We supply robot arms to machine builders, who fit them into their own cells for forming sheet metal. We need a floor-standing six-axis robot arm with its sheet-forming tool, 1,000 a year.

1. It carries 210 kg, centred 240 mm ahead of the tool flange, with a reach of 2,700 mm from the base's axis to the wrist's centre.
2. The base swings through a full circle, as tables may stand all round. The wrist bends at least 110° either way.
3. The first three axes reach 100°/s, the wrist axes 150°/s.
4. The tool presses on a clamped sheet with up to 2,000 N along its axis, reports the forming force, and blows the sheet clean.
5. The tool's tip returns to a point within ±0.1 mm.
6. The tool flange follows ISO 9409-1, pitch circle 125 mm, with M10 threads.
7. Customers' floor plates have eight M24 anchors on a 910 mm circle, 9° either side of each diagonal, and two 20 mm pins on an 830 mm circle, on one diagonal. The foot with its sockets stays within 950 × 950 mm.
8. Arm and tool weigh 1,400 kg at most, for the customers' cranes.
9. The cabinet is ours: 400 V three-phase. The arm has one power socket, one data socket and one 6 bar air inlet, at the back of the foot.
10. Lines to the tool must not hang onto the sheet at any bend of the wrist.
11. Every axis holds its place without power. The first three have mechanical end stops.
12. It works indoors amid forming oil. No gear oil may reach the sheet. Any motor can be changed without taking the links apart.

The maker has machining, gear cutting, sheet-metal, welding and assembly shops, and buys from foundries, forges, moulders, electronics firms and drive makers.

# The design

## What 210 kg at full stretch asks

The shoulder axis (A2) stands 350 mm ahead of the base's axis. The link arm is 1,155 mm long and the forearm 1,200 mm, with the wrist 41 mm below the elbow's line. The wrist bends 215 mm behind the tool flange.

- At A2 the payload asks 210 × 9.81 × 2.80 m = 5,770 N m. With the links, I estimate 11,400 N m.
- At the elbow (A3) it asks 210 × 9.81 × 1.655 m = 3,410 N m. As drawn, the gear case with A4's reducer adds 40 kg × 0.80 m, the wrist body with its belts 30 kg × 1.03 m and the hand with A5's reducer 48 kg × 1.25 m, together 1,210 N m. The forearm with its lines and oil adds some 110, as the motors behind the elbow offset much of it. So A3 holds about 4,730 N m. The forming tool is part of the 210 kg.
- At A4 and A5 it asks 210 × 9.81 × 0.455 m = 940 N m, plus the hand's own weight.
- Pressing down with 2,000 N loads A3 and the wrist less than lifting, as the payload weighs 2,060 N. Pressing sideways turns A1, by 2,000 N × 2.70 m = 5,400 N m at full reach.

## Where the weight and the lines go

| Choice | Taken | Alternative | Why it loses |
|---|---|---|---|
| Holding A2 | Hydropneumatic counterbalance, 33 kg | Reducer alone | 11,400 N m against 6,800 rated |
| | | Coil spring | 17.4 to 23.8 kN over 325 mm is 20 N/mm, so 1.2 m of deflection and 14 kJ: some 70 kg of wire at 200 J/kg |
| Wrist motors | Behind the elbow | In the wrist | 30 kg moved 1.49 m forward adds 440 N m to A3, which has 170 to spare |
| A1 end stop | Sliding stop | Fixed stop | Dog and stop, each 44 mm wide at a radius of 307 mm, leave 344° |
| Tool lines | Hose drawn back by a spring | Fixed loop | 400 mm of slack hangs about 200 mm down |

The counterbalance has a 50 mm bore and a 32 mm rod. It is filled to 150 bar with the link upright, which makes 205 bar at full reach. There it pulls 1,159 mm² × 20.5 MPa = 23.8 kN. Its lever is 291 mm, so it takes 6,920 N m and leaves A2 about 4,480. Three other cases ask more:

- With the link leaning 50° back and the forearm level ahead, the weights about cancel, and A2 must hold the cylinder's 19.7 kN × 279 mm = 5,500 N m.
- Pressing down at full reach without the payload, A2 works against the cylinder: 6,920 + 2,000 × 2.35 − (11,400 − 5,770) = 5,990 N m. At 240 bar it would be 7,200, 6% over A2's rating. A quick stroke alone brings about 150 × (205 / 150)^1.4 = 232 bar, so the cylinder needs a lower fill or larger accumulators.
- Pressing forward asks most with the link 50° above level and the forearm leaning 30° back. The cylinder pulls with 18.9 kN × 250 mm = 4,730 N m, and the sheet pushes back with 2,000 N × 1.92 m = 3,840. Against them stand the weights: 2,910 from the link and elbow, less 790 from the leaning forearm, plus 120 from the hand and tool, which is 2,240. A2 holds 4,730 + 3,840 − 2,240 = 6,330 N m.

Its rear pin is 60 mm thick at the column's ear: 23.8 kN × 52 mm / 21,200 mm³ = 58 MPa. The ear bends and tilts the pin, so the cylinder's eye has a spherical bearing.

## Six drives

All reducers are cycloidal, for high ratios with little play. Each motor has a brake and a resolver.

| Axis | Static need, N m | Rated / peak, N m | Axis speed | Motor speed |
|---|---|---|---|---|
| A1 | none; 5,400 pressing sideways | 4,900 / 12,000 | 123°/s | 5,270 rpm |
| A2 | 5,500; 6,330 pressing forward | 6,800 / 17,000 | 115°/s | 5,120 rpm |
| A3 | 4,730 | 4,900 / 12,000 | 112°/s | 4,700 rpm |
| A4 | 940 + hand | 1,100 / 2,700 | 179°/s | 6,580 rpm |
| A5 | 940 + hand | 1,100 / 2,700 | 172°/s | 6,870 rpm |
| A6 | tool's offset | 600 / 1,500 | 219°/s | 5,660 rpm |

The main motors run to 5,500 rpm and the wrist motors to 7,000. Their current must be limited to what the reducers bear at peak. A6 holds the full payload up to 600 / 2,060 = 0.29 m off its axis.

## Three drives through one wrist

The wrist motors have 130 mm flanges and stand 135 mm apart. Their drives enter the wrist only 66 mm apart, so the outer two shafts slant by 5.3° and need joints at both ends. Spur pairs of 24 and 42 teeth, module 2, bring A4 and A5 onto the centre line. A5's hollow shaft runs through A4's reducer, with A6's shaft inside it. Mitre gears and toothed belts carry both on to the hand.

The spur pairs have 0.2 mm of backlash. At A5 that is 0.2 / 42 / 137 × 641 mm = 0.02 mm at the tool's tip, so play alone asks for no grinding. But the teeth run at up to π × 48 mm × 6,870 rpm = 17 m/s, so they must be ground after hardening. The bevels and belts add to the play.

Twelve M10 screws on a 118 mm circle hold the wrist body to A4. At 40 kN each they carry 12 × 40,000 × 0.15 × 0.059 = 4,250 N m by friction, against a peak of 2,700.

## Castings, shafts and sheet at 1,000 a year

The main links are hollow and closed, so they need cores. Sand casting gives these, and its patterns suit this volume. It asks for draft, 4 mm of stock on most machined faces, and openings to support the cores.

| Pieces | Material | Process |
|---|---|---|
| Base, column, link arm, swing housing | ductile iron | sand cast, milled |
| Arm housing, wrist body, gear case, bearing plate, covers, hood, resolver box | aluminium A356 | sand cast, milled |
| Pinions, wheels | alloy steel 42CrMo4 | turned, hobbed, induction hardened, teeth ground |
| Quill, bevel shafts, pins, tool flange, forming tip | alloy steel 42CrMo4 | turned; tip hardened |
| A6 core shaft | hardened shaft steel | turned, ground |
| Cable tube, bearing holders, spacers, sleeve for the counterbalance's rod | structural steel S355 | turned; sleeve then split |
| Tool bodies, reducer cap, hose band, posts | aluminium 6061-T6 | turned, milled |
| Panel, lids, tray, saddles, brackets | mild steel S235 | laser cut; some bent |

Iron gives the lower links stiffness, and as drawn the 1,400 kg limit allows it. Arm housing and wrist body are aluminium because their weight loads A3.

Reducers, motors, counterbalance, jointed shafts, bevel gears, belts, bearings, seals and force sensor are bought.

## A tool that feels the sheet

The tool is 426 mm long: adapter, six-axis force sensor, barrel, holder and a steel tip with a 10 mm nose radius. The sensor sits behind everything that touches the sheet. An air nozzle points ahead of the tip.

## Lines from the foot to the tool

Power, data and air rise through a tube in A1, with a slack loop below that takes the twist. They enter and leave the link arm on its two axes, where they twist instead of bending. A board on the column reads all six resolvers and sends the angles down one data lead.

The tool lines run in a hose on the forearm. Its spring pulls with 53 to 440 N over 400 mm. Bending the wrist draws about 90 mm, by estimate; the rest is for A4's and A6's turning.

## Building it, and getting back in

1. With the column on its head, fit A1's reducer and then the base. Turn the whole over.
2. Add A1's motor, A2's reducer, the link arm and A2's motor.
3. Hang the arm housing with A3's reducer, then fit its motor.
4. Build the wrist on a bench and bolt it on with twelve long M10 screws from the front.
5. Push in the wrist motors with their shafts. A 96 × 160 mm hand hole reaches the front joints.
6. Fit the counterbalance, lines, oil and tool.

Every motor comes out from outside on four screws; a wrist motor's shaft is first freed through the hand hole. Prop the link first, because its brake leaves with the motor. On A2 a prop from below isn't enough: without payload the cylinder lifts the link with 6,920 − 5,630 = 1,290 N m. So a split steel sleeve comes in the box, 200 mm long, 60 mm across and bored 33 mm. Before A2's motor comes off, set the link 30° above level and the forearm level, and clamp the sleeve round the counterbalance's rod. It fills the gap between cylinder and fork, so the link can't rise; even the cylinder's whole 20.7 kN puts only about 10 MPa on it. A prop under the elbow keeps the link from sinking: with the payload on, it carries (10,460 − 6,120) / 1.00 m = 4,340 N. On A3 only weight acts, so with the forearm near level a prop under the wrist is enough, for 4,730 / 1.20 m = 3,940 N. If the motor no longer runs, take off its resolver's cap and turn the axis into place with a hexagon key in the shaft's rear end. The brake stays on and holds when you let go; beyond its drag, the key works against 5,500 / 267 = 21 N m at most. The main motors are ordered with that socket. A2 and A3 also need their oil drained. Gauge cartridges find each axis's zero again.

## Verdict on each need

| Need | Verdict |
|---|---|
| 210 kg | Not shown: A3 comes closest to its rating, with about 4,730 N m against 4,900, on estimated weights. The forearm must be weighed; if it is heavier, A3 needs a larger reducer |
| Reach 2,700 mm | Met: A2 stops 5° above level, so the level reach is 350 + 1,155 × cos 5° + 1,200 = 2,701 mm. A link arm of 1,150 mm would miss by 4 mm |
| Full circle; wrist 110° | Met: 370° and ±125°; the wrist's range with the hose on is to be tested |
| 100 and 150°/s | Met: 112 and 172°/s at the slowest axes |
| 2,000 N, force reading, air | 2,000 N missed at full reach, by 10% on A1 pressing sideways; met within 4,900 / 2,000 = 2.45 m of the base's axis. A2 misses by 6% at 240 bar, until the cylinder's fill or accumulators change. A1 needs a larger reducer, with the sliding stop and the base's drum widened to clear it, unless the buyer doesn't need 2,000 N sideways beyond 2.45 m. Sensor and nozzle provided; accuracy to be tested |
| ±0.1 mm | To be tested |
| ISO flange, floor plate | Met: eleven M10 threads and a dowel hole on 125 mm; eight 26 mm holes on 910 mm and two 20 mm pin holes on 830 mm |
| 950 × 950 mm | Met: 856 × 836 mm |
| 1,400 kg | Not shown: 1,130 kg planned; the links as drawn add up to about 1,265 kg, and A1's larger reducer and drum come on top. Add up again with them |
| 400 V, sockets, air inlet | Met: 400 V motors; one power socket, one data socket and one air inlet on the foot's rear panel |
| No hanging lines | To be tested |
| Holding without power | To be tested: A2's brake must hold about 21 N m and A3's 19 |
| End stops on A1 to A3 | Fitted 1° past each range, but not shown to hold: at 123°/s the payload alone brings A1 ½ × 210 × (3.155 × 2.15)² = 4,800 J, or at least 200 kN on a 24 mm pad. A1's stop needs more travel, and all three must be sized for full speed |
| Forming oil outside, gear oil inside | Seals fitted, to be tested; the cable holes in the link arm's lids stay open, so that the cables can twist |
| Motor change | Met for the links, which stay together: four screws a motor. A2 needs its sleeve and a prop; sleeve and shaft sockets aren't in the model yet |
| 1,000 a year | Processes chosen for it; not costed |

The trade-offs, of which the first and last stay open:

- A5 has no buffer and ends on the wrist casting. Work out whether that bears a hit at 172°/s, or add a buffer.
- The hose limits how far A4 and A6 may turn together, so the motion program must respect its stroke.
- Turning A4 drags A5 and A6, which the controller must correct.
- The column's pad for A1's motor is thick metal fed through a thin wall. The first casting should be cut open there; if it is porous, the pad needs a chill or its own feeder.

The model below doesn't have the larger reducer for A1, nor the loose sleeve and the sockets in the main motors' shafts. I hold back its release until that reducer is in it, or the buyer has said that 2,000 N sideways isn't needed beyond 2.45 m. The cylinder's pressure, A3's load, the total weight and the end stops must be settled by then too.

design.py (build123d, millimetres) builds the pieces and their assembly, and ends with product, the parts list, where each made piece names the folder of its shop programs. Its other words: bodies: what moves as one, the first standing still; joins: how the copies of a body hold; joints: a tree, each at 0 in the pose drawn; stops: copies that meet at the end of a range; loops: pins that close a linkage; couples: gears, screws, belts and cables; followers: pushed along until they touch; springs: their two ends; cables: drawn only; order: each copy with the way it comes from, and how far; show: about six seconds of the product at work; stands: false if it is held, hung or bolted down; mounted: what a wall, door or bench holds; pushed: stays until it is moved on; yearly: how many are made in a year; spec: the ratings, loads, sizes and flows of such a product; drives: what moves each axis; tools: tool points with their payload. Part 1 of 5:

FILE: design.py
"""Six-axis robot arm, 210 kg at 2,700 mm, with hose retractor and sheet-forming tool."""

import math
from bisect import bisect
from collections import namedtuple
from functools import cache
from itertools import accumulate

from build123d import *


# Each link is drawn from its right side: X along it, Y up, Z toward the robot's right.
Ring = namedtuple("Ring", "size circle count start", defaults=[0])  # screws on a pitch circle
Seat = namedtuple("Seat", "face d height cored mouth", defaults=[0, 0])  # round recess above a face; a fit has a lead-in at its mouth
Spigot = namedtuple("Spigot", "face d height outer")  # round pilot left standing on a face
Undercut = namedtuple("Undercut", "face d height entry")  # groove above a face, cut sideways from the diameter entry
Pad = namedtuple("Pad", "face length width height")  # flat milled down to a face
Gland = namedtuple("Gland", "face length width radius")  # O-ring groove in a face, by its middle line
Notch = namedtuple("Notch", "face depth")  # round groove down a rim, from a face
Holes = namedtuple("Holes", "face points d depth kind", defaults=["drill"])  # drill, tap, tap through, ream or counterbore
Round = namedtuple("Round", "outside inside grooves", defaults=[(), ()])  # (d, z) corners of a turned piece; grooves (d, z, width)
Reducer = namedtuple("Reducer", "flange thick pilot spigot out hub bore case carrier grams through")  # grams: case, carrier, a bearing, seal, O-ring
Motor = namedtuple("Motor", "flange thick body length cap cap_length pilot bolts shaft shaft_length key stator rotor kg")


def on(way, x=0, y=0, z=0):
    """A face at that place; way is its x direction and its normal."""
    return Plane((x, y, z), *way)


def spots(ring):
    return [polar(ring.circle / 2, ring.start + 360 * k / ring.count) for k in range(ring.count)]


def stop_dogs(buffer, reach, tip, low, high):
    """Where two dogs stand on a link that turns from low to high, so that each meets the buffer just past its end of the range."""
    out, angle = buffer
    apart = OVERRUN + math.degrees(math.acos((out ** 2 + reach ** 2 - (BUFFER_D / 2 + tip) ** 2) / (2 * out * reach)))
    return [polar(reach, angle + apart - low), polar(reach, angle - apart - high)]


def grid(length, width):
    return sorted({(i * length / 2, j * width / 2) for i in (-1, 1) for j in (-1, 1)})


RIGHT, LEFT = ((1, 0, 0), (0, 0, 1)), ((1, 0, 0), (0, 0, -1))
TOP, UNDER = ((1, 0, 0), (0, 1, 0)), ((1, 0, 0), (0, -1, 0))
FRONT, REAR = ((0, 0, 1), (1, 0, 0)), ((0, 0, 1), (-1, 0, 0))
CENTRE = [(0, 0)]

A2_OUT, A2_UP, LINK, FOREARM, DROP, HAND = 350, 675, 1155, 1200, 41, 215
LIFT, DIP, TOOL_TURN = 39, 29, 53  # link arm above level, forearm below level, A6
A1_LIMIT, A2_RANGE, A3_RANGE, OVERRUN = 185, (5, 140), (-120, 155), 1  # the buffers are met that far past the ranges

# Standards
PITCH = {3: 0.5, 4: 0.7, 5: 0.8, 6: 1, 8: 1.25, 10: 1.5, 12: 1.75, 16: 2, 20: 1.5, 24: 3, 25: 1.5, 32: 1.5}  # 20, 25 and 32: fine threads of plugs and glands
CLEAR = {3: 3.4, 4: 4.5, 5: 5.5, 6: 6.6, 8: 9, 10: 11, 12: 13.5, 16: 17.5, 24: 26}
HEAD = {3: (5.5, 2.5), 4: (7, 3), 5: (8.5, 4), 6: (10, 5), 8: (13, 6), 10: (16, 8), 12: (18, 10), 16: (24, 14), 24: (36, 19)}  # ISO 4762 head, key
CLIP = {15: (14.3, 1, 1.1), 20: (19, 1.2, 1.3), 30: (28.6, 1.5, 1.6), 40: (37.5, 1.75, 1.85), 44: (41.5, 1.75, 1.85)}  # DIN 471 groove, ring, groove width
BORE_CLIP, TOWER_CLIP = (44.5, 1.75, 1.85), (58, 2, 2.15)  # DIN 472, bores 42 and 55
KEY = {15: (5, 16, 3), 20: (6, 20, 3.5), 30: (5, 16, 3), 44: (5, 16, 3)}  # DIN 6885 by shaft: width, length, depth of the seat
BEARINGS = {"6004": (20, 42, 12), "6005": (25, 47, 12), "6302": (15, 42, 13), "6806": (30, 42, 7), "6820": (100, 125, 13)}
LEAD_IN, EDGE, POCKET_CORNER = 0.8, 0.5, 9.525
TIGHT, K5, PLAY, MILLED_PLAY, LIP = 0.02, 0.01, 0.05, 0.25, 0.9  # press fit, bearing seat, slip fit, slip fit of two milled faces, preload of rubber
STOCK, DRAFT, SPOT = 4, 1.5, 2  # on castings: machining stock, draft, depth of a spot face

A1_GEAR = Reducer(520, 30, 440, 45, 105, 360, 130, Ring(12, 485, 24), Ring(16, 300, 16, 11.25), (40000, 69000, 4200, 130, 12), False)
A2_GEAR = Reducer(395, 30, 335, 60, 85, 280, 40, Ring(12, 368, 24), Ring(16, 225, 16), (22000, 55000, 2200, 80, 9), False)
A3_GEAR = Reducer(325, 30, 270, 50, 72, 222, 40, Ring(12, 300, 16, 11.25), Ring(16, 170, 12), (14000, 31000, 1300, 60, 8), False)  # its oil bores pass between two case screws
WRIST_GEAR = Reducer(220, 16, 182, 24, 46, 146, 44.06, Ring(8, 202, 16), Ring(10, 118, 12, 15), (3900, 7700, 360, 32, 5), True)
A6_GEAR = Reducer(180, 14, 140, 25, 33, 112, 25.06, Ring(8, 162, 12, 15), Ring(8, 98, 12, 15), (2000, 3900, 160, 22, 4), False)
OUTPUT_SEAL_WIDE = 6
RATIO = {"A1": 257, "A2": 267, "A3": 252, "A4": 126, "A5": 137, "A6": 155}
MAIN_MOTOR = Motor(180, 18, 168, 195, 116, 40, 114.3, Ring(12, 200, 4, 45), 32, 58, 10, 150, 92, 25)
WRIST_MOTOR = Motor(130, 14, 120, 170, 92, 45, 110, Ring(8, 145, 4, 45), 20, 40, 6, 106, 62, 10)
INPUT_LONG = {"A1": 278, "A2": 168, "A3": 168}
INPUT_SLEEVE, INPUT_SHANK, INPUT_PINION, INPUT_TEETH_LONG, CENTRE_GEAR = 46, 40, 38, 26, 230
CORD, CORD_GROOVE, SPIGOT_O_RING = 2.5, (3.6, 2), -8  # O-rings, squeezed 20%: cord, width and depth of the groove, place on a reducer
FACE_RINGS = {A1_GEAR: 200, A2_GEAR: 120, A3_GEAR: 100, WRIST_GEAR: 132, MAIN_MOTOR: 130, "gear case": 262}  # inside diameters

# Base, drawn upright with +X forward
DRUM_R, DRUM_HIGH, DRUM_WALL = 378, 277, 11
FOOT_R, FOOT_HIGH, FOOT_LUG = 500, 32, (190, 250, 60)  # four lugs within 836 x 836
ANCHORS = [polar(455, 45 + 90 * k + side * 9) for k in range(4) for side in (-1, 1)]
LIFTING_THREADS, LOCATING_HOLES = Ring(24, 924, 4, 45), Ring(20, 830, 2, 45)  # for swivel eyes or fork pockets, and for the floor plate's two pins
DECK_LOW, DECK_HIGH, BASE_RIBS, RIB_LOW, RING_RIB = 150, 180, 8, 70, (198, 208)
A1_HIGH = DECK_HIGH + A1_GEAR.out
PANEL_FACE = Plane((-400, 0, 88), (0, 1, 0), (-1, 0, 0))
PANEL, PANEL_WINDOW, PANEL_SCREWS = (250, 116, 7.94), (200, 76), grid(226, 96)
POWER_SOCKET, POWER_CUTOUT, POWER_SCREWS = (-30, -15), (112, 36), grid(130, 32)  # heavy-duty connector, size 24 B
DATA_SOCKET, DATA_HOLE, AIR_INLET, EARTH_BOLT, DRAIN_OUTLET = 80, 25, (52, -27), (52, 27), (-75, 23)
DRAIN_FACE, TUBE_FOOT, TUBE_LONG, BUSH_COLLAR = on(LEFT, -66, 0, DECK_LOW), DECK_LOW + 5, 216, (94, 5)
TUBE_BORE, BUSH_LONG, BUSH_BEAD, BEAD_AT, BEAD_GROOVE, BEAD_PLAY = 88.9, 28, 89.7, 24, (90, 4), 0.2  # each bush's bead snaps into a groove of the tube
BORE_GROOVES = (BORE_CLIP[0], BEAD_GROOVE[0])  # the grooves that are turned inside
GRIP_FACE, GRIP, GRIP_SCREWS = on(LEFT, -199, 0, RIB_LOW - 2), (30, 120, 44), grid(0, 96)
A1_LINES = {"data": (7, -32, -26, -6), "air": (8, -21, -20, 18), "arm": (20, -3, 2, 20), "A1": (12, 16, 2, -20), "A2": (12, 31, 24, -4)}  # diameter, place in the grip, place in the tube

# A1's trailing stop: the column's dog pushes a slide across the front of the deck, onto a pad at either end
TRACK_FACE, TRACK_END, SLIDE, SLIDE_NOSE, SLIDE_PLAY, STOP_PAD = on(RIGHT, 290, 0, 180), 26, (50, 100, 30), (26, 44, 86), 0.25, (74, 24)
A1_DOG_AT, A1_DOG, A1_DOG_LOW = 307, (64, 44), 236
GIB, GIB_AT, GIB_SCREWS = (34, 224, 12.7), 31, [(6, y) for y in (-80, -25, 25, 80)]
TRACK_TOP = TRACK_FACE.offset(SLIDE[2] + SLIDE_PLAY)
SLIDE_TRAVEL = round((TRACK_FACE.origin.X + SLIDE_NOSE[0] / 2) * math.tan(math.radians(A1_LIMIT + OVERRUN)) + (A1_DOG[1] + SLIDE_NOSE[1]) / 2)
TRACK = (SLIDE[0] + 2 * SLIDE_PLAY, SLIDE[1] + 2 * (SLIDE_TRAVEL + STOP_PAD[1]))
PAD_SEATS = grid(0, TRACK[1] - STOP_PAD[1])

# Column
SKIRT = [(0, 282), (386, 282), (386, 308), (378, 318), (275, 332), (240, 368), (0, 376)]
SKIRT_HOLLOW = [(0, 270), (373, 270), (373, 298), (366, 306), (278, 317), (268, 308), (266, 281), (216, 281), (215, 334), (195, 354), (0, 354)]
# height, front, rear, left, right
NECK_ROWS = [(322, 335, -150, -268, 125), (362, 410, -160, -266, 125), (420, 480, -150, -258, 125), (500, 545, -110, -238, 125), (590, 580, -40, -212, 125),
             (675, 588, 40, -185, 125), (760, 572, 115, -155, 120), (830, 530, 165, -118, 105), (880, 470, 228, -76, 75), (908, 390, 310, -28, 28)]
SHOULDER_ROWS = [(321, 190, -325, -285, 150), (400, 180, -300, -250, 150), (520, 160, -310, -243, 150), (604, 140, -300, -228, 150)]
NECK_FULL, SHOULDER_FULL, COLUMN_WALL = (5, 2.6), (5, 3), 11
A2_FACE, HEAD_R, HEAD_RIM, HEAD_TOP, HEAD_BACK = on(RIGHT, A2_OUT, A2_UP, 85), 228, 154, 905, -60
A2_MOTOR_FACE, A1_MOTOR_FACE = on(LEFT, A2_OUT, A2_UP, -78), on(TOP, -135, 610)
TOWER_BEARING, TOWER_FACE = (55, 22), on(UNDER, A1_MOTOR_FACE.origin.X, 384)  # needle bearing beside A1's pinion, and its shoulder
POCKET, POCKET_BLEND = [(540, 585), (544, 765), (435, 838), (240, 785), (85, 635), (270, 495), (450, 530)], 14
BALANCER_Z, BALANCER_SPAN, BALANCER_LEVER, BALANCER_ANGLE = 320, 880, 300, 190
EAR = Vector(A2_OUT, A2_UP) + Vector(polar(BALANCER_SPAN, BALANCER_ANGLE))
EAR_LOW, EAR_HIGH, EAR_BOSS, EAR_ROOT, PIVOT, PIN_SEAT, PIN_DEEP = 165, 212, 268, (-235, 500), 40, 60, 90
EAR_PAD = [(0, 126), (100, 126), (180, 146), (0, 146)]  # the wall grows inward round the ear's root
BOX_FACE, BOX, BOX_SCREWS = on(RIGHT, -35, 480, 160), (236, 176, 62), grid(170, 159)
BOX_WINDOW, WINDOW_D, BOX_GLAND = (-54, -12), 76, Gland(on(LEFT), BOX[0] - 36, BOX[1] - 36, 16)
BOARD_AT, BOARD, BOARD_SCREWS, STANDOFF = (43, 0), (92, 120, 1.6), grid(82, 110), 10
BOARD_CORNER, BOARD_HEADERS = 3, [(-25, 48), *((x, y) for x in (-24, 0, 24) for y in (-32, -45))]
BOX_POWER, BOX_SIGNAL, BOX_AIR, LEAD_HOLE, A1_LEADS, A2_LEADS = (-50, -22), (26, -22), (-79, -44), 60, -8, 218
LEAD_WAYS = [(12, 0, -14), (6, 0, 14)]  # holes of the sealing grommets: diameter, place
WINDOW_WAYS = {"arm": (20, 4, -10), "air": (8, -16, -20), "data": (7, 4, 26), "A1": (6, 18, 18), "A2": (6, 26, 6)}
BUFFER_D, BUFFER_STUB, BUFFER_HIGH, BUFFER_CAP = 90, 56, 52, 5  # a polyurethane ring on a stub of the casting
A2_BUFFER, A3_BUFFER = (280, 227.5), (250, 28.5)  # from their axes: radius, angle
A2_BUFFER_FACE = on(RIGHT, *(Vector(A2_OUT, A2_UP, 184) + polar(*A2_BUFFER)))

# Link arm
LINK_MID, LINK_WALL = BALANCER_Z, 10
LINK_ROWS = [(-240, -240, 240, 205, 385, 4), (10, -240, 240, 205, 385, 4), (160, -222, 208, 205, 402, 3.5), (310, -200, 160, 212, 416, 3), (600, -190, 104, 222, 420, 3),
             (850, -196, 98, 224, 410, 3), (1025, -186, 146, 228, 395, 3.5), (1145, -176, 176, 232, 385, 4), (1331, -176, 176, 232, 385, 4)]
LINK_HUBS = [(0, A2_GEAR, 170, 226, 270), (LINK, A3_GEAR, 207, 165, 214)]  # x, reducer, its output face, boss radius, opening
HUB_THICK, HUB_RECESS, LID_Z, LID_LAP, LID_THICK = 30, 8, 400, 22, 3.04
LUG, LUG_R, LUG_WIDE = polar(BALANCER_LEVER, BALANCER_ANGLE - 90), 48, 48
LUG_BEARING = (68, 38)  # roller bearing NNF 5008
DOG_R, DOG_GAP = 22, 5
A2_DOGS, A3_DOGS = stop_dogs(A2_BUFFER, 260, DOG_R, *A2_RANGE), stop_dogs(A3_BUFFER, A3_BUFFER[0], DOG_R, *A3_RANGE)

# Arm housing
ARM_ROWS = [(-193, -256, 174, -86, 86, 6), (-120, -248, 196, -98, 98, 4.5), (0, -224, 206, -108, 108, 3.5), (250, -200, 200, -120, 120, 3),
            (480, -190, 152, -128, 128, 2.5), (620, -177, 100, -131, 131, 2.1), (700, -173, 91, -132, 132, 2)]
ARM_WALL, ARM_REAR, ARM_NOSE, NOSE_R, NOSE_THICK, NOSE_BORE = 10, -190, 710, 168, 22, 210
NOSE_RING, NOSE_SEAT, NOSE_WASHER, MOTOR_PITCH = Ring(10, 294, 12, 15), -364, (10.5, 18, 1.6), 135
A3_FACE, A3_MOTOR_FACE, ELBOW_R, ELBOW_RIM = on(RIGHT, 0, 0, 135), on(LEFT, 0, 0, -60), 186, 193
WRIST_MOTOR_FACES = [on(REAR, ARM_REAR, k * MOTOR_PITCH - DROP) for k in (1, -1, 0)]  # A4, A5, A6
SADDLE_FACES, SADDLE_SCREWS, SADDLE_PAD = [on(TOP, 120, 214), on(TOP, 520, 182)], grid(70, 36), 68
SIDE_FACE, SIDE_SCREWS = on(LEFT, 465, -30, -138), grid(50, 70)
A3_BUFFER_FACE = on(RIGHT, *polar(*A3_BUFFER), 176)
HATCH_FACE, HATCH, HATCH_RIM, HATCH_SCREWS = on(RIGHT, 605, -DROP, 136), (96, 160, 20), 15, grid(111, 110)  # hand hole at the drive shafts' front joints
SPLITTER_FACE, SPLITTER, SPLITTER_FOOT, SPLITTER_SCREWS = on(LEFT, -168, -DROP, -98), (40, 260, 44), 7, grid(0, 276)
CLEAT_FACE, CLEAT_UP, CLEAT_HIGH, CLEAT_HOLES = on(TOP, 412, 185), 14, 30, [(20, -16), (12, 14), (8, -33)]

# Wrist, from its centre
PLATE_REAR, PLATE_FRONT, PLATE_BOSS, PLATE_SEAL, PLATE_BACK = ARM_NOSE - FOREARM, -470, -528, -532, -540  # faces: flange, rear bearings, seals, boss
GEAR_ROOM, CASE_FRONT, WRIST_REAR, WRIST_RECESS = 250, -349, -345, 6
A4_FACE = on(FRONT, WRIST_REAR + WRIST_RECESS - WRIST_GEAR.out)
WRIST_ROWS = [(-351, 137, 137, 2), (-310, 135, 136, 2.05), (-250, 120, 130, 2.6), (-180, 102, 118, 3.5), (-110, 101, 112, 4), (-30, 106, 108, 4)]  # x, half height, half width
WRIST_ROOM = [(-312, 118, 104, 2.4), (-250, 100, 104, 3), (-215, 74, 100, 3.3), (-185, 46, 100, 3.5), (-150, 38, 98, 3.5)]
CHEEK_R, CHEEK_OUT, FORK_GAP, FORK_ROOT, SWING_HALF = 117, 120, 53, -136, 50
A5_FACE = on(LEFT, 0, 0, SWING_HALF - WRIST_RECESS + WRIST_GEAR.out)
A5_BELT, A6_BELT, COVER_END_R, COVER_RIM, COVER_FLANGE, COVER_HIGH, COVER_WALL = 275, 200, 66, 16, 8, 45, 5
COVER_DISCS, CAP_BOSS = [(97, 53), (52, 58)], 168  # radius and height of the raised discs on the left cover; the reducer cap under the right one
CAP_SCREWS = [polar(WRIST_GEAR.case.circle / 2, 360 * k / WRIST_GEAR.case.count) for k in (-4.5, -1.5, 1.5, 4.5)]
CARTRIDGE_D, CARTRIDGE_SEAT, CARTRIDGE_RING, TRUNNION_PILOT, TRUNNION_RING, TRUNNION_BEARING = 70, 104, Ring(5, 83, 4, 45), 72, Ring(6, 86, 6), 70
TRUNNION_FLOAT = 1  # between the floating bearing's outer ring and the floor of its bore
SWING_R, SWING_RIM, A6_FACE, A6_BEARING = 108, 186, on(FRONT, 165), 100
SWING_CUP = [(0, 84), (44, 86), (48, 121), (70, 123), (103, 150), (103, 188), (0, 191)]
SCOOP = [(0, 116), (73, 118), (108, 147), (108, 205), (118, 240), (118, 300), (0, 300)]
A5_LIMIT = 125
MODULE, PINION_TEETH, WHEEL_TEETH, GEAR_WIDE, BACKLASH = 2, 24, 42, 20, 0.1
GEAR_CENTRES = MODULE * (PINION_TEETH + WHEEL_TEETH) / 2
SHAFT_LINES = (GEAR_CENTRES, -GEAR_CENTRES, 0)  # A4, A5, A6
A4_WHEEL_X, A5_WHEEL_X, PINION_BEARING, TUBE_BEARING = -414, -444, -472, -468  # their front faces
BEVEL_MODULE, BEVEL_TEETH, BEVEL_FACE, BEVEL_FRONT, BEVEL_BACK = 2.5, 25, 13, 22, 54  # the last two from the cone's apex
BELT_PITCH, BELT_WIDE, PULLEY_TEETH, PULLEY_AT, PULLEY_LONG = 5, 25, 40, 125, 30
COLLAR_AT, COLLAR_D, SEAL_D, SEAL_WIDE, CARTRIDGE_O_RING, TRUNNION_O_RING = 110, 25, 40, 7, 96, 45  # the shaft seals run on a collar behind each pulley
BELT_LONG = {A5_BELT: 755, A6_BELT: 610}  # stock lengths that go on slack; the rollers take them up
BELT_BACK, BELT_SAG, ROLLER_X, ROLLER_D, ROLLER_FOOT, ROLLER_THROW, ROLLER_SEAT = 1.75, 28, -140, 42, 24, 5, 23
PULLEY_R, BELT_AT = BELT_PITCH * PULLEY_TEETH / (2 * math.pi) - 0.57, PULLEY_AT + PULLEY_LONG / 2
ROLLER = (ROLLER_X, PULLEY_R + BELT_BACK + ROLLER_D / 2 - BELT_SAG)
ROLLER_SCREW = [(ROLLER_X + ROLLER_THROW, ROLLER[1])]
CORE_D, NEEDLE = 15.875, (20.638, 12.7)  # 5/8 inch shafting and its drawn-cup needle bearing
CORE_NOSE, NOSE_NEEDLE, CORE_WASHER = on(REAR, -176), (21, 12), (15.1, 21, 1.5)  # its outboard bearing HK 1512, and support rings DIN 988
CUP_D, CUP_NECK, CUP_HUB, CUP_LONG, CUP_FACE = 44, 38, 34, 58, PLATE_BACK - 2
SPIDER_AT, SPIDER_NECK, SPIDER_ROLLER, MOTOR_CUP_AT = 47, 18, (10, 16.5), WRIST_MOTOR.shaft_length - CUP_HUB
SHAFT_REAR, SHAFT_FRONT = ARM_REAR + MOTOR_CUP_AT + SPIDER_AT, FOREARM + CUP_FACE - SPIDER_AT
SHAFT_SLANT = math.degrees(math.atan2(MOTOR_PITCH - GEAR_CENTRES, SHAFT_FRONT - SHAFT_REAR))
MIDDLE_SHAFT, OUTER_SHAFT = SHAFT_FRONT - SHAFT_REAR, math.hypot(MOTOR_PITCH - GEAR_CENTRES, SHAFT_FRONT - SHAFT_REAR)
OUTER_TUBE, MIDDLE_TUBE, TUBE_WALL = 45, 30, 1.5  # on their bearings they whirl at 10,600 and 7,700 rpm, and run at 6,900 and 5,700 at most
QUILL_SUNK, WHEEL_HUB = 4, 4

# Tool flange, ISO 9409-1-125-11-M10, and the forming tool; heights from the flange
FLANGE_D, FLANGE_PILOT, FLANGE_HOLES = 160, 80, spots(Ring(10, 125, 12))
TOOL_D, ADAPTER_HIGH, SENSOR_HIGH, BARREL_HIGH, HOLDER_HIGH, TIP_LONG, TIP_SHANK = 220, 60, 70, 112, 106, 78, (25, 40)
SENSOR_RING, BARREL_RING, HOLDER_RING = Ring(10, 190, 6), Ring(10, 110, 6, 30), Ring(10, 190, 6, 30)
NOZZLE_FACE, TERMINAL_FACE = on(REAR, SPOT - TOOL_D / 2, 0, 24), on(REAR, -128, 0, 36)
BAND_AT, BAND_WIDE, BAND_R, BAND_SCREW, BAND_GAP, BAND_FLAT = 6, 28, 106, 88, 1, 100
HOSE_BAR, BAR_SCREWS, CLAMP_SCREWS, CLAMP_OUT = (-55, 175, 36, 7.94), [(-18, 0), (18, 0)], [(123, 0), (153, 0)], 54
CLAMP_EYE, SENSOR_SOCKET = (100, -60, 15), Plane((*polar(TOOL_D / 2, 105), 34), (*polar(1, 195), 0), (*polar(1, 105), 0))

# Hose retractor, on the arm housing
HOSE_D, TRAY_Y, TRAY_THICK, HOSE_UP, HOSE_OUT_Z, HOSE_IN_Z = 58, 296, 6.35, 52, 26, -94
TRAY = [(-190, -164), (310, -164), (410, -98), (590, -98), (590, 98), (-190, 98)]  # x, z
SADDLE_LONG, SADDLE_HALVES, SADDLE_LIP, SADDLE_THICK = 110, (46, 62), 36, 3.04
LIP_SCREWS = [grid(80, 2 * half + 40) for half in SADDLE_HALVES]
CLINCH_HOLE, CLINCH_NUT = 8.75, (11, 4, 2.2)  # self-clinching nut M6: diameter, height, shank
HOOD_AT, HOOD, HOOD_LIP, HOOD_WALL, HOOD_SCREWS, HOOD_RIB = (35, -34), (450, 260, 104), 16, 5, grid(330, 244), (8, 110, 3)
HOOD_MOUTHS = [(90, HOSE_D + 8), (110, 112)]  # for the incoming lines and for the sleeve
SLEEVE_X, SLEEVE_D, SLEEVE_WALL = (10, 530), 88.9, 3.175  # its rear half lies under the hood
SLEEVE_SLOT, SLEEVE_TAIL, TAIL_PLAY = (100, 56), 6, 0.5  # the lines' turn runs into the slot; the tail lies over the sleeve stop
POST_D, POST_THICK, POST_BORE, POST_SOCKET, POST_SCREWS = 114, 30, 64, 10, grid(24, 0)
OUTLET_RING, OUTLET_SINK = Ring(5, 78, 3, 90), 6
MIDDLE_POST_X, MIDDLE_POST_SCREWS = 284, grid(36, 0)
SLEEVE_STOP, SLEEVE_STOP_SCREWS = (36, 74, 19, 3.04), [(-24, -22), (-24, 22)]  # foot, width, height, sheet
SPRING_D, SPRING_WIRE, SPRING_COILS, SPRING_FREE, SPRING_SEAT, RETRACT = 79, 4.75, 13, 560, 14, 400
INLET_X, INLET_LONG, STAR_THICK, STAR_COLLAR, BREAKOUT = 297, 70, 20, 5, (48, 72, 44)
SIDE_PLATE, SIDE_LEG, SIDE_THICK = (-50, 60, -150, 120), 84, 3.04
COUPLINGS, COUPLING_OUT, COUPLING_HOLE, VALVE_AT, VALVE_SCREWS, GUIDE_AT, GUIDE_HOLE = (10, -66), 48, 25, -122, grid(0, 30), 86, 50

# Oil plugs M20 x 1.5: face, depth of the hole, depth of the spot face
OIL = {"column": [(on(RIGHT, 0, 344, 244), 54, 56), (on(RIGHT, A2_OUT, 412, 122), 90, 6), (on(TOP, A2_OUT, 899, 24), 68, 14)],  # A1 fill and level, A2 drain, A2 fill
       "arm": [(on(TOP, 0, 184, 83), 60, 18), (on(UNDER, 0, -184, 83), 60, 32)],
       "gear case": [(on(TOP, -446, 164), 44, 14), (on(UNDER, -446, -164), 44, 14)], "wrist": [(on(TOP, -225, 106), 34, 14)], "hand": [(on(TOP, 0, 105), 16, 14)]}
CAP_PLUGS = grid(0, 124)

# Zeroing: each cartridge's feeler finds a notch in the other link, with the link arm upright, the forearm level and the wrist straight
GAUGE = {"A1": Plane((-370, 0, 250), (0, 1, 0), (-1, 0, 0)), "A2": Plane((A2_OUT, 911, 170), (0, 0, 1), (0, 1, 0)), "A3": Plane((0, 193, 207), (0, 0, 1), (0, 1, 0)),
         "A4": on(TOP, -336, 167), "A5": on(FRONT, 160, 0, 113), "A6": on(LEFT, 205, 0, -109)}  # the cartridges' seats
FEELER, SHORT_FEELER, NOTCH_D, NOTCH_DEEP = 28, 10, 9.525, 2
A5_LUG, A5_LUG_R, A5_LUG_LOW = (28, 20, 4), GAUGE["A5"].origin.X - FEELER - 3, 98  # the notch stands out from the cheek, so that the feeler passes its flanks
BRIDGE, BRIDGE_AT, BRIDGE_SCREWS = (64, 28, 7.94), -22, [(-46, -7), (-46, 7)]  # the holder that carries a cartridge across the joint
PLUGS = {12: (16, 14, 50), 20: (27, 24, 70), 25: (38, 26, 84), 32: (40, 26, 76)}  # elbows by thread: diameter, height of the axis, length


# ---------------------------------------------------------------- sculpted bodies


def rib(x, y0, y1, z0, z1, n, mid, slope):
    """The outline across X at x: y0 to y1 wide at height mid, z0 to z1 high. n: 2 an ellipse, 3 full, 6 nearly square; (above, below) if they differ. Both halves lean in from mid by slope, the draft."""
    y, half, edges = (y0 + y1) / 2, (y1 - y0) / 2, []
    for high, power in zip((z1 - mid, z0 - mid), n if isinstance(n, tuple) else (n, n)):
        lean = min(slope * abs(high), 0.6 * half)
        turns = [k * math.pi / 400 for k in range(401)]
        rise = [abs(math.sin(t)) ** (2 / power) if 0 < k < 400 else 0 for k, t in enumerate(turns)]
        fine = [Vector(x, y + (half - lean * r) * math.copysign(abs(math.cos(t)) ** (2 / power), math.cos(t)), mid + high * r) for t, r in zip(turns, rise)]
        run = [0, *accumulate((b - a).length for a, b in zip(fine, fine[1:]))]
        spots = [(bisect(run, s := run[-1] * k / 12) - 1, s) for k in range(1, 12)]
        points = [fine[0], *(fine[i] + (fine[i + 1] - fine[i]) * ((s - run[i]) / (run[i + 1] - run[i])) for i, s in spots), fine[-1]]
        ways = [Vector(0, -lean, way * high).normalized() * (run[-1] / 12) for way in (1, -1)]
        edges.append(Edge.make_spline(points, ways, parameters=list(range(13)), scale=False))
    return Wire(edges)


def rounded(s, depth, how):
    """Rows that close the end s over depth: a "dome", a barrel about "y" or "z" (which narrows at its tip, for draft), or "flat" with an edge of that radius."""
    x, y0, y1, z0, z1, n, mid = s
    y, out = (y0 + y1) / 2, []
    for f in (0.12, 0.2, 0.3, 0.4, 0.5, 0.6, 0.7, 0.8, 0.87, 0.93, 0.97, 0.99, 1):
        fy, fz = {"dome": (f, f), "y": (1, f), "z": (f, 1 - (1 - f) ** 4 * 1.3), "flat": (1, 1)}[how]
        edge = abs(depth) * (1 - f) * (how == "flat")
        out.append((x + depth * (1 - math.sqrt(1 - f * f)), y + (y0 - y) * fy + edge, y + (y1 - y) * fy - edge, mid + (z0 - mid) * fz + edge, mid + (z1 - mid) * fz - edge, n, mid))
    return out


def even(rows):
    """Rows at even steps, on curves that pass through the given ones and never overshoot them: a loft through uneven sections bulges."""
    flat = [(*r[:5], *(r[5] if isinstance(r[5], tuple) else (r[5], r[5])), r[6]) for r in rows]
    steps = [math.hypot(b[0] - a[0], max(abs(v - u) for u, v in zip(a[1:5], b[1:5]))) for a, b in zip(flat, flat[1:])]
    rates = [[(v - u) / h for u, v in zip(a, b)] for a, b, h in zip(flat, flat[1:], steps)]
    slopes = [rates[0], *([2 * p * q / (p + q) if p * q > 0 else 0 for p, q in zip(a, b)] for a, b in zip(rates, rates[1:])), rates[-1]]
    out, count = [], min(max(round(sum(steps) / 15), 20), 40)
    for i in range(count):
        s, k = i * sum(steps) / (count - 1), 0
        while k < len(steps) - 1 and s > steps[k]:
            s, k = s - steps[k], k + 1
        t, h = s / steps[k], steps[k]
        r = [(1 + 2 * t) * (1 - t) ** 2 * a + t * (1 - t) ** 2 * h * p + t * t * (3 - 2 * t) * b + t * t * (t - 1) * h * q for a, b, p, q in zip(flat[k], flat[k + 1], slopes[k], slopes[k + 1])]
        out.append((*r[:5], (r[5], r[6]), r[7]))
    return out


def laid(rows, wall, start, end, past):
    rows = [(*r[:5], r[5] if len(r) > 5 else 2.5, r[6] if len(r) > 6 else (r[3] + r[4]) / 2) for r in rows]
    if wall:
        slope = lambda k, i: (rows[min(k + 1, len(rows) - 1)][i] - rows[max(k - 1, 0)][i]) / (rows[min(k + 1, len(rows) - 1)][0] - rows[max(k - 1, 0)][0])
        rows = [(r[0], *(r[i] + wall * math.hypot(1, slope(k, i)) * (1 if i % 2 else -1) for i in range(1, 5)), *r[5:]) for k, r in enumerate(rows)]
    for way, how in ((1, start), (-1, end)):
        first, rest = (rows[0], rows[1:]) if way > 0 else (rows[-1], rows[-2::-1])
        first = (first[0] + way * (wall if how else -past * bool(wall)), *first[1:])
        rows = ((rounded(first, way * max(how[0] - wall, 1), how[1]) if how else [first]) + rest)[::way]
    return even(rows)


def body(rows, wall=0.0, start=None, end=None, past=1.0, at=Plane.XY):
    """A smooth solid along X through rows (x, y0, y1, z0, z1, n, mid); with wall, the room inside it. start and end close it: (depth, how)."""
    rows = laid(rows, wall, start, end, past)
    near = [(rows[max(k - 1, 0)], rows[min(k + 1, len(rows) - 1)]) for k in range(len(rows))]
    steep = [min(math.hypot(1, max(abs(b[1] - a[1]), abs(b[2] - a[2])) / (b[0] - a[0])), 4) for a, b in near]
    return Solid.make_loft([at * rib(*r, math.tan(math.radians(DRAFT)) * s) for r, s in zip(rows, steep)])


# ---------------------------------------------------------------- features


def spun(profile, at=Plane.XY):
    """A solid of revolution from (radius, height) corners, about the normal of at."""
    with BuildPart() as solid:
        with BuildSketch(Plane.XZ):
            with BuildLine():
                Polyline(*profile, close=True)
            make_face()
        revolve(axis=Axis.Z)
    return at * solid.part


def rod(d, low, high, at=Plane.XY, bore=0):
    return spun([(bore / 2, low), (d / 2, low), (d / 2, high), (bore / 2, high)], at)


def lean(height, angle=DRAFT):
    return abs(height) * math.tan(math.radians(angle))


def boss(d, low, high, at=Plane.XY, angle=2 * DRAFT):
    """A round cast boss, d across at its end (high) and wider toward its root."""
    return spun([(0, low), (d / 2 + lean(high - low, angle), low), (d / 2, high), (0, high)], at)


def shifted(face, x, y):
    return Plane(face.from_local_coords((x, y, 0)), face.x_dir, face.z_dir)


def flipped(face):
    return Plane(face.origin, face.x_dir, -face.z_dir)


def oblong(length, width, radius):
    """The outline of a rounded rectangle, as a function of how far it is grown."""
    def outline(grow=0):
        with BuildSketch() as shape:
            RectangleRounded(length + 2 * grow, width + 2 * grow, radius + grow)
        return shape.face()
    return outline


def disc(radius):
    """The outline of a circle, as a function of how far it is grown."""
    return lambda grow=0: Face(Wire.make_circle(radius + grow))


def pear(a, radius_a, b, radius_b):
    """The outline round two circles, as a function of how far it is grown."""
    a, b = Vector(a), Vector(b)
    along = math.degrees(math.atan2((b - a).Y, (b - a).X))
    half = math.degrees(math.acos((radius_a - radius_b) / (b - a).length))

    def outline(grow=0):
        first = [a + Vector(polar(radius_a + grow, along + t)) for t in (half, 180, -half)]
        second = [b + Vector(polar(radius_b + grow, along + t)) for t in (-half, 0, half)]
        with BuildSketch() as shape:
            with BuildLine():
                ThreePointArc(*first)
                Line(first[2], second[0])
                ThreePointArc(*second)
                Line(second[2], first[0])
            make_face()
        return shape.face()
    return outline


def blob(corners, radius):
    """The outline of a convex polygon with round corners, as a function of how far it is grown."""
    def outline(grow=0):
        with BuildSketch() as shape:
            Polygon(*corners, align=None)
            if grow:
                offset(amount=grow, kind=Kind.INTERSECTION)
            fillet(shape.vertices(), radius + grow)
        return shape.face()
    return outline


def stack(outline, levels, at=Plane.XY):
    """A solid through an outline at (height, grown by) levels."""
    (low, first), (high, last) = levels[0], levels[-1]
    if len(levels) == 2 and first == last:
        return at * Solid.extrude(Pos(0, 0, low) * outline(first), (0, 0, high - low))
    return at * Solid.make_loft([Pos(0, 0, z) * outline(grow).outer_wire() for z, grow in levels], ruled=True)


def drafted(outline, low, high, at=Plane.XY, angle=DRAFT):
    """A cast pad with that outline at its end (high), wider toward its root."""
    return stack(outline, [(low, lean(high - low, angle)), (high, 0)], at)


def astride(outline, half, at=Plane.XY):
    """A cast pad across the parting, drafted both ways."""
    return stack(outline, [(-half, 0), (0, lean(half, 2 * DRAFT)), (half, 0)], at)


def crown(outline, low, high, radius, grow=0):
    """A drafted hump with a rounded top edge."""
    with BuildPart() as hump:
        extrude(Pos(0, 0, low) * outline(grow), amount=high - low, dir=(0, 0, 1), taper=2 * DRAFT)
        fillet(hump.edges().group_by(Axis.Z)[-1], radius)
    return hump.part


def drilled_depth(holes):
    """How deep the drill's full diameter goes."""
    return holes.depth + {"tap": 3 * PITCH.get(holes.d, 0), "ream": 2}.get(holes.kind, 0)


def drill_size(holes):
    if holes.kind.startswith("tap"):
        return round(holes.d - PITCH[holes.d] + 0.01, 1)
    return holes.d - (0.2 if holes.d < 13 else 0.5) * (holes.kind == "ream")


def cutters(cut):
    """What one machined feature takes away."""
    if isinstance(cut, Pad):
        return [stack(oblong(cut.length, cut.width, min(POCKET_CORNER, 0.4 * cut.width, 0.4 * cut.length)), [(0, 0), (cut.height, 0)], cut.face)]
    if isinstance(cut, Notch):
        return [rod(NOTCH_D, -cut.depth, STOCK, cut.face)]
    if isinstance(cut, Gland):
        wide, deep = CORD_GROOVE
        if cut.length == 2 * cut.radius:
            return [rod(cut.length + wide, -deep, 0, cut.face, cut.length - wide)]
        outer, inner = (stack(oblong(*cut[1:]), [(-deep, grow), (0, grow)], cut.face) for grow in (wide / 2, -wide / 2))
        return [outer - inner]
    r = cut.d / 2
    if isinstance(cut, Undercut):
        return [rod(max(cut.d, cut.entry), 0, cut.height, cut.face, min(cut.d, cut.entry))]
    if isinstance(cut, Spigot):
        return [spun([(r, 0), (cut.outer / 2, 0), (cut.outer / 2, cut.height), (r - LEAD_IN, cut.height), (r, cut.height - LEAD_IN)], cut.face)]
    if isinstance(cut, Seat):
        wall = [(r, cut.mouth - LEAD_IN), (r + LEAD_IN, cut.mouth), (r + LEAD_IN, cut.mouth + 1), (0, cut.mouth + 1)] if cut.mouth else [(r, cut.height), (0, cut.height)]
        return [spun([(0, 0), (r, 0), *wall], cut.face)]
    core, deep = drill_size(cut) / 2, drilled_depth(cut)
    end = [(core, -cut.depth), (core, -deep), (0, -deep - lean(core, 20))] if deep > cut.depth else [(0, -cut.depth)]
    hole = spun([(0, 0), (r, 0), (r, -cut.depth), *end])
    return [shifted(cut.face, *point) * hole for point in cut.points]


def machined(blank, cuts):
    with BuildPart() as piece:
        add(blank)
        for cut in cuts:
            add(cutters(cut), mode=Mode.SUBTRACT)
    return piece.part


def tapped(face, ring, depth, kind="tap"):
    return Holes(face, spots(ring), ring.size, depth, kind)


def cleared(face, ring, depth):
    return Holes(face, spots(ring), CLEAR[ring.size], depth)


def sunk(face, points, size, sink, depth, room=2):
    """Counterbored holes for socket screws."""
    return [Holes(face, points, HEAD[size][0] + room, sink, "counterbore"), Holes(face.offset(-sink), points, CLEAR[size], depth - sink)]


def gauge_hole(axis):
    return [Holes(GAUGE[axis].offset(8), CENTRE, 18, 8, "counterbore"), Holes(GAUGE[axis], CENTRE, 8, 11, "tap through")]


def bridge_seat(axis):
    face = GAUGE[axis].offset(-BRIDGE[2])
    return [Pad(shifted(face, BRIDGE_AT - 10, 0), BRIDGE[0], 2 * BRIDGE[1], 5), Holes(face, BRIDGE_SCREWS, 5, 10, "tap")]


def notch(face, rim, depth, angle=0):
    """A zeroing notch in a rim of that radius about the face's origin."""
    return Notch(shifted(face, *polar(rim - NOTCH_DEEP + NOTCH_D / 2, angle)), depth)


def oil_holes(name):
    return [cut for face, depth, sink in OIL[name] for cut in (Holes(face.offset(sink), CENTRE, 30, sink, "counterbore"), Holes(face, CENTRE, 18.5, depth), Holes(face, CENTRE, 20, 16, "tap"))]


def buffer_boss(face, root):
    return [boss(BUFFER_D + 2, root, STOCK, face, DRAFT), boss(BUFFER_STUB + 6, 0, BUFFER_HIGH + STOCK, face, DRAFT)]


def buffer_core(face, root):
    return spun([(0, root), (30, root), (27, -22), (13, -14), (12, 22), (0, 22)], face)


def buffer_stub(face):
    top = face.offset(BUFFER_HIGH)
    return [Seat(top, BUFFER_STUB + 14, STOCK + 3), Spigot(face, BUFFER_STUB, BUFFER_HIGH, BUFFER_D + 8), Holes(top, CENTRE, 10, 20, "tap")]


def steps(start, *lands):
    """(d, z) corners of a stepped round: each land is a diameter and the height at which it ends."""
    heights = [start, *(z for _, z in lands)]
    return tuple(corner for (d, z), before in zip(lands, heights) for corner in ((d, before), (d, z)))


def broken(corners, side):
    """(radius, z) corners with a chamfer on each square edge; side is 1 outside, -1 in a bore."""
    line = [(d / 2, z) for d, z in corners]
    line = [(line[0][0] - side * 9, line[0][1]), *line, (line[-1][0] - side * 9, line[-1][1])]
    out = []
    for (r0, z0), (r, z), (r1, z1) in zip(line, line[1:], line[2:]):
        if z0 == z and r1 == r and side * (r - r0) > 2 * EDGE:
            out += [(r - side * EDGE, z), (r, z + EDGE)]
        elif z1 == z and r0 == r and side * (r - r1) > 2 * EDGE:
            out += [(r, z - EDGE), (r - side * EDGE, z)]
        else:
            out.append((r, z))
    return out


def turned(shape):
    """A turned piece with its chamfers and circlip grooves."""
    outside = broken(shape.outside, 1)
    inside = broken(shape.inside, -1) if shape.inside else [(0, outside[0][1]), (0, outside[-1][1])]
    with BuildPart() as piece:
        add(spun(outside + inside[::-1]))
        for d, z, width in shape.grooves:
            add(rod(d, z, z + width) if d in BORE_GROOVES else rod(d + 8, z, z + width, bore=d), mode=Mode.SUBTRACT)
    return piece.part


def groove(shaft, z, way):
    """The circlip groove that holds a hub's face at z; it lies toward way from there."""
    d, _, width = CLIP[shaft]
    return d, z if way > 0 else z - width, width


def ring_groove(d, z):
    """The groove for an O-ring at z on a pilot."""
    return d - 2 * CORD_GROOVE[1], z - CORD_GROOVE[0] / 2, CORD_GROOVE[0]


# ---------------------------------------------------------------- castings: the outside, the cored rooms, the machining


def casting(outside, rooms):
    with BuildPart() as piece:
        add(outside)
        for room in rooms:
            add(room, mode=Mode.SUBTRACT)
    return piece.part


def motor_seat(face, motor, cored, depth):
    return [Seat(face.offset(-6), motor.pilot, 6, cored, 6), tapped(face, motor.bolts, depth)]


def reducer_seat(face, gear, rim, threads):
    """Flange recess, pilot bore and bolt ring for a reducer's case."""
    return [Seat(face, gear.flange + 5, rim, gear.pilot - 2 * STOCK), Seat(face.offset(-26), gear.pilot, 26, gear.pilot - 2 * STOCK, 26), tapped(face, gear.case, threads)]


def flange_seat(face, deep, wall):
    """Recess and pilot bore for a wrist reducer, which goes in output first."""
    gear, seat = WRIST_GEAR, flipped(face.offset(WRIST_GEAR.thick))
    return [Seat(seat, gear.flange + 2, deep, gear.pilot - 10), Seat(seat.offset(-wall - 1), gear.pilot, wall + 1, gear.pilot - 10, wall + 1)]


def gear_room(face, gear, rim):
    """The cored room for a reducer, with stock on its flange seat and pilot."""
    r, floor = gear.pilot / 2, -gear.spigot - 12
    return spun([(0, floor), (r - 8, floor), (r + 2, floor + 10), (r + 2, -25), (r - STOCK, -19), (r - STOCK, STOCK), (gear.flange / 2 + 4, STOCK), (gear.flange / 2 + 6, rim + 2), (0, rim + 2)], face)


@cache
def base_outside():
    inner = DRUM_R - DRUM_WALL - lean(DRUM_HIGH)
    with BuildPart() as base:
        add(spun([(inner + 6, -STOCK), (DRUM_R, -STOCK), (DRUM_R - lean(DRUM_HIGH), DRUM_HIGH), (inner + 2, DRUM_HIGH), (inner - 1, DECK_HIGH), (inner - 9, DECK_HIGH - 8),
                  (215, DECK_HIGH - 8), (195, DECK_HIGH + HUB_RECESS + STOCK), (176, DECK_HIGH + HUB_RECESS + STOCK), (174, DECK_HIGH + STOCK), (46, DECK_HIGH + STOCK),
                  (44, DECK_LOW - STOCK), (176, DECK_LOW - STOCK), (195, DECK_LOW + 7), (inner - 10, DECK_LOW + 7), (inner + 1, DECK_LOW - 4)]))
        for k in range(4):  # foot lugs
            lug = drafted(oblong(*FOOT_LUG), -STOCK, FOOT_HIGH + STOCK, on(RIGHT, FOOT_R - FOOT_LUG[0] / 2))
            add(Rot(0, 0, 45 + 90 * k) * (lug - boss(2 * DRUM_R - 14, -10, 60, angle=DRAFT)))
        for k in range(BASE_RIBS):
            add(Rot(0, 0, 360 * (k + 0.5) / BASE_RIBS) * drafted(oblong(174, 10, 3), DECK_LOW + 10, RIB_LOW, on(RIGHT, inner - 78)))
        add(spun([(RING_RIB[0], RIB_LOW), (RING_RIB[1], RIB_LOW), (RING_RIB[1] + 2, DECK_LOW + 12), (RING_RIB[0] - 2, DECK_LOW + 12)]))  # ties the ribs to the hub
        add(drafted(oblong(56, PANEL[0] + 14, 10), -STOCK, DECK_LOW + 12, on(RIGHT, PANEL_FACE.origin.X + 26)))
        add(drafted(oblong(160, TRACK[1] + 2 * TRACK_END, 12), -44, STOCK, shifted(TRACK_TOP, 30, 0)) & rod(2 * inner + 10, 0, DRUM_HIGH))
        for spot in GRIP_SCREWS:
            add(boss(22, RIB_LOW - DECK_LOW - 14, STOCK, shifted(GRIP_FACE, *spot), DRAFT))
    return base.part


def base_rooms():
    return [stack(oblong(*PANEL_WINDOW, 14), [(-75, 0), (12, 0)], PANEL_FACE)]


BASE_UNDERSIDE = [
    Seat(on(LEFT), 2 * DRUM_R + 10, STOCK, 2 * DRUM_R - 90),
    *(Pad(on(LEFT, x, y), 290, 290, STOCK) for x, y in grid(570, 570)),
    Pad(on(LEFT, PANEL_FACE.origin.X + 28), 76, PANEL[0] + 30, STOCK),
]
BASE_CUTS = [
    Seat(on(LEFT, 0, 0, DECK_LOW), 380, STOCK, 80),
    Holes(GRIP_FACE.offset(STOCK), GRIP_SCREWS, 28, STOCK, "counterbore"),
    Holes(GRIP_FACE, GRIP_SCREWS, 8, 20, "tap"),
    Holes(DRAIN_FACE, CENTRE, 20, DECK_HIGH - DECK_LOW, "tap through"),
    tapped(on(LEFT), LIFTING_THREADS, FOOT_HIGH + STOCK, "tap through"),
    tapped(on(LEFT), LOCATING_HOLES, FOOT_HIGH + STOCK, "ream"),
    Seat(on(RIGHT, 0, 0, DECK_HIGH + HUB_RECESS), 410, STOCK, 340),
    Seat(on(RIGHT, 0, 0, DECK_HIGH), A1_GEAR.hub, HUB_RECESS, 80, HUB_RECESS),
    Seat(on(RIGHT, 0, 0, TUBE_FOOT), 100, 25, 88, 25),
    Seat(on(RIGHT, 0, 0, DECK_LOW - 1), BUSH_COLLAR[0] + 1, BUSH_COLLAR[1] + 1, 86),
    cleared(on(RIGHT, 0, 0, DECK_HIGH), A1_GEAR.carrier, DECK_HIGH - DECK_LOW),
    Pad(TRACK_TOP, 2 * GIB_AT + GIB[0] + 2, GIB[1] + 10, STOCK),
    Pad(TRACK_FACE, *TRACK, SLIDE[2] + SLIDE_PLAY + STOCK),
    *(Pad(shifted(TRACK_FACE, *seat), *STOP_PAD, SLIDE[2] + SLIDE_PLAY + STOCK) for seat in PAD_SEATS),
    Holes(TRACK_TOP, [(side * (GIB_AT + x), y) for side in (1, -1) for x, y in GIB_SCREWS], 10, 20, "tap"),
    Holes(on(RIGHT, 0, 0, FOOT_HIGH + STOCK), ANCHORS, 44, STOCK, "counterbore"),
    Holes(on(RIGHT, 0, 0, FOOT_HIGH), ANCHORS, CLEAR[24], FOOT_HIGH),
    Pad(PANEL_FACE, PANEL[0] + 30, 180, 8),
    Holes(PANEL_FACE, PANEL_SCREWS, 6, 14, "tap"),
    *gauge_hole("A1"),
]


def make_base():
    return machined(casting(base_outside(), base_rooms()), BASE_UNDERSIDE + BASE_CUTS)


def upright(rows, full, wall=0, **ends):
    """A body of the column, lofted from the skirt upward."""
    return body([(high, -front, -rear, left, right, full, 0) for high, front, rear, left, right in rows], wall, at=Plane((0, 0, 0), (0, 1, 0), (0, 0, 1)), **ends)


def motor_pocket(grow):
    floor = A2_MOTOR_FACE.origin.Z + 3
    return stack(blob(POCKET, 70), [(floor + grow, grow - 10), (floor - 10, grow), (-300, grow + 14)])


def a1_dog():
    """It hangs from the skirt into the base's drum."""
    high = SKIRT[3][1] - A1_DOG_LOW
    return astride(oblong(A1_DOG[0], high, 4), A1_DOG[1] / 2, on(RIGHT, -A1_DOG_AT, A1_DOG_LOW + high / 2))


def a2_sump(grow):
    """A cored channel from the bottom of A2's gear room down to its drain."""
    return stack(oblong(30 + 2 * grow, 24 + 2 * grow, 8 + grow), [(-grow, 0), (122, 0)], on(TOP, A2_OUT, A2_DRAIN.origin.Y - 11, 27))


EAR_OUTLINE, EAR_FACE = pear(EAR_ROOT, 72, (EAR.X, EAR.Y), 52), on(RIGHT, EAR.X, EAR.Y, EAR_BOSS)
A2_DRAIN, A2_FILL, COLUMN_EYE = OIL["column"][1][0], OIL["column"][2][0], on(TOP, A2_OUT, HEAD_TOP, -18)

@cache
def column_outside():
    head = on(RIGHT, A2_OUT, A2_UP)
    with BuildPart() as column:
        add(upright(SHOULDER_ROWS, SHOULDER_FULL, end=(24, "flat")))
        add(stack(oblong(800, 40, 5), [(-300, 6), (0, 0), (300, 6)], on(RIGHT, 0, SHOULDER_ROWS[-1][0] + 19.5)), mode=Mode.SUBTRACT)  # draft on the shoulder's top
        add(upright(NECK_ROWS, NECK_FULL))
        add(spun(SKIRT, on(TOP)))
        add(spun([(0, 4), (HEAD_R, 4), (HEAD_R - lean(HEAD_RIM), HEAD_RIM - 4), (HEAD_R - 8, HEAD_RIM), (0, HEAD_RIM)], head))
        add(motor_pocket(0), mode=Mode.SUBTRACT)
        fillet(column.edges(Select.NEW).filter_by(lambda edge: edge.center().Z < A2_MOTOR_FACE.origin.Z), POCKET_BLEND)
        add(drafted(oblong(186, 186, 24), -8, STOCK, A2_MOTOR_FACE))
        add(astride(oblong(196, 40, 6), 96, on(RIGHT, A1_MOTOR_FACE.origin.X, A1_MOTOR_FACE.origin.Y - 18)))
        add(drafted(oblong(*BOX[:2], 30), -50, STOCK, BOX_FACE))
        add(boss(136, 40, EAR_LOW + 10, on(RIGHT, *EAR_ROOT), DRAFT))  # root of the balancer's ear
        add(drafted(EAR_OUTLINE, EAR_LOW, EAR_HIGH))
        add(boss(100, EAR_HIGH - EAR_BOSS - 1, STOCK, EAR_FACE, DRAFT))
        add(boss(PIN_SEAT - 2 * STOCK - 5, STOCK + 1, -PIN_DEEP + 2, EAR_FACE, DRAFT), mode=Mode.SUBTRACT)
        add(drafted(pear(polar(HEAD_R - 60, A2_BUFFER[1]), 60, polar(*A2_BUFFER), BUFFER_D / 2 + 4), 50, HEAD_RIM - 6, head))
        add(buffer_boss(A2_BUFFER_FACE, -40))
        add(boss(40, -40, STOCK, A2_DRAIN))
        add(drafted(oblong(36, 20, 4), 20, HEAD_RIM - 1, on(RIGHT, A2_OUT, HEAD_TOP - 10.5)))  # under the gauge holder
        add(a1_dog())
    return column.part


@cache
def column_rooms():
    tower, axis = on(TOP, A1_MOTOR_FACE.origin.X), on(RIGHT, A2_OUT, A2_UP)
    with BuildPart() as room:
        add(upright(NECK_ROWS[:7], NECK_FULL, COLUMN_WALL))
        add(Pos(0, -3) * upright(SHOULDER_ROWS, SHOULDER_FULL, COLUMN_WALL, end=(24, "flat")))
        add(spun([(0, 300), (480, 300), (480, 338), (280, 338), (238, 365), (0, 376)], on(TOP)), mode=Mode.SUBTRACT)
        add(motor_pocket(COLUMN_WALL + 3), mode=Mode.SUBTRACT)
        add(Solid.make_box(400, 300, 500, on(RIGHT, A2_OUT + 40, A2_UP - 130, -300)), mode=Mode.SUBTRACT)
        add(spun([(0, HEAD_BACK), (196, HEAD_BACK), (214, -36), (217, 0), (215, 50), (0, 50)], axis))
        add(spun([(0, -90), (118, -90), (118, -44), (64, -42), (62, 2), (168, 2), (182, 16), (183, 38), (196, 46), (222, 47), (222, 170), (0, 170)], axis), mode=Mode.SUBTRACT)
        add([rod(40, -86, 0, A2_FILL), rod(36, -48, 0, COLUMN_EYE), rod(38, -90, 0, A2_DRAIN), a2_sump(COLUMN_WALL - 1)], mode=Mode.SUBTRACT)
        add(spun([(0, 330), (42, 330), (42, 570), (118, 578), (118, 620), (0, 620)], tower), mode=Mode.SUBTRACT)
        add(spun(EAR_PAD, on(RIGHT, *EAR_ROOT)), mode=Mode.SUBTRACT)
        add(rod(WINDOW_D, -60, STOCK + 2, shifted(BOX_FACE, *BOX_WINDOW)))
        add(boss(84, 80, EAR_LOW + 22, on(RIGHT, *EAR_ROOT)))
        add(buffer_core(A2_BUFFER_FACE, -104))
        add(rod(108, 340, 400, on(TOP)))
        add(rod(LEAD_HOLE, 540, 690, on(TOP, A1_LEADS)))
        add(rod(LEAD_HOLE, -90, -20, on(RIGHT, A2_LEADS, A2_UP)))
        add(spun(SKIRT_HOLLOW, on(TOP)))
        add(rod(TOWER_BEARING[0] - 2 * STOCK, 340, 400, tower))
        add(rod(62, TOWER_FACE.origin.Y + 8, A1_MOTOR_FACE.origin.Y + 12, tower))
        add(a1_dog(), mode=Mode.SUBTRACT)
    with BuildPart() as head:
        add(gear_room(A2_FACE, A2_GEAR, HEAD_RIM - A2_FACE.origin.Z))
        add(rod(100, -110, STOCK + 2, A2_MOTOR_FACE))
        add(a2_sump(0))
    return [room.part, head.part]


COLUMN_SEATS = [
    Seat(on(UNDER, 0, A1_HIGH), 540, STOCK, A1_GEAR.pilot - 12),
    Seat(on(UNDER, 0, A1_HIGH + 47), A1_GEAR.pilot, 47, A1_GEAR.pilot - 12, 47),
    tapped(on(UNDER, 0, A1_HIGH), A1_GEAR.case, 24),
    Seat(on(UNDER, 0, 368), 120, 14, 106, 14),
    Seat(TOWER_FACE, TOWER_BEARING[0], 30, TOWER_BEARING[0] - 2 * STOCK, 30),
    Undercut(TOWER_FACE.offset(TOWER_BEARING[1]), TOWER_CLIP[0], TOWER_CLIP[2], TOWER_BEARING[0] - 1),
    notch(on(UNDER, 0, A1_DOG_LOW), A1_DOG_AT + A1_DOG[0] / 2 + 1, 24, 180),
    *reducer_seat(A2_FACE, A2_GEAR, STOCK, 24),
    Pad(BOX_FACE, BOX[0] + 4, BOX[1] + 4, STOCK),
    Holes(BOX_FACE, BOX_SCREWS, 6, 12, "tap"),
    Holes(shifted(BOX_FACE, *BOARD_AT), BOARD_SCREWS, 3, 8, "tap"),
]
COLUMN_BOSSES = [
    Seat(EAR_FACE, 108, STOCK + 3),
    Seat(EAR_FACE.offset(-PIN_DEEP - 2), PIN_SEAT, PIN_DEEP + 2, 0, PIN_DEEP + 2),
    Holes(EAR_FACE.offset(-PIN_DEEP - 2), CENTRE, CLEAR[12], EAR_BOSS - PIN_DEEP - 2 - EAR_LOW),
    *buffer_stub(A2_BUFFER_FACE),
    Pad(A2_MOTOR_FACE, 190, 190, STOCK),
    *motor_seat(A2_MOTOR_FACE, MAIN_MOTOR, 98, 22),
    Pad(on(TOP, A2_OUT, HEAD_TOP), 130, 90, 6),
    *bridge_seat("A2"),
    Holes(COLUMN_EYE, CENTRE, 16, 30, "tap"),  # for a lifting eye
    Pad(A1_MOTOR_FACE, 212, 200, 8),
    *motor_seat(A1_MOTOR_FACE, MAIN_MOTOR, 60, 22),
    *oil_holes("column"),
]


def make_column():
    return machined(casting(column_outside(), column_rooms()), COLUMN_SEATS + COLUMN_BOSSES)


def link_body(wall=0):
    return body([(*row, LINK_MID) for row in LINK_ROWS], wall, start=(LINK_ROWS[0][2], "z"), end=(LINK_ROWS[-1][2], "z"))


def a2_dog(spot, root):
    return drafted(pear((0, 0), 60, spot, DOG_R), root, A2_BUFFER_FACE.origin.Z + DOG_GAP)
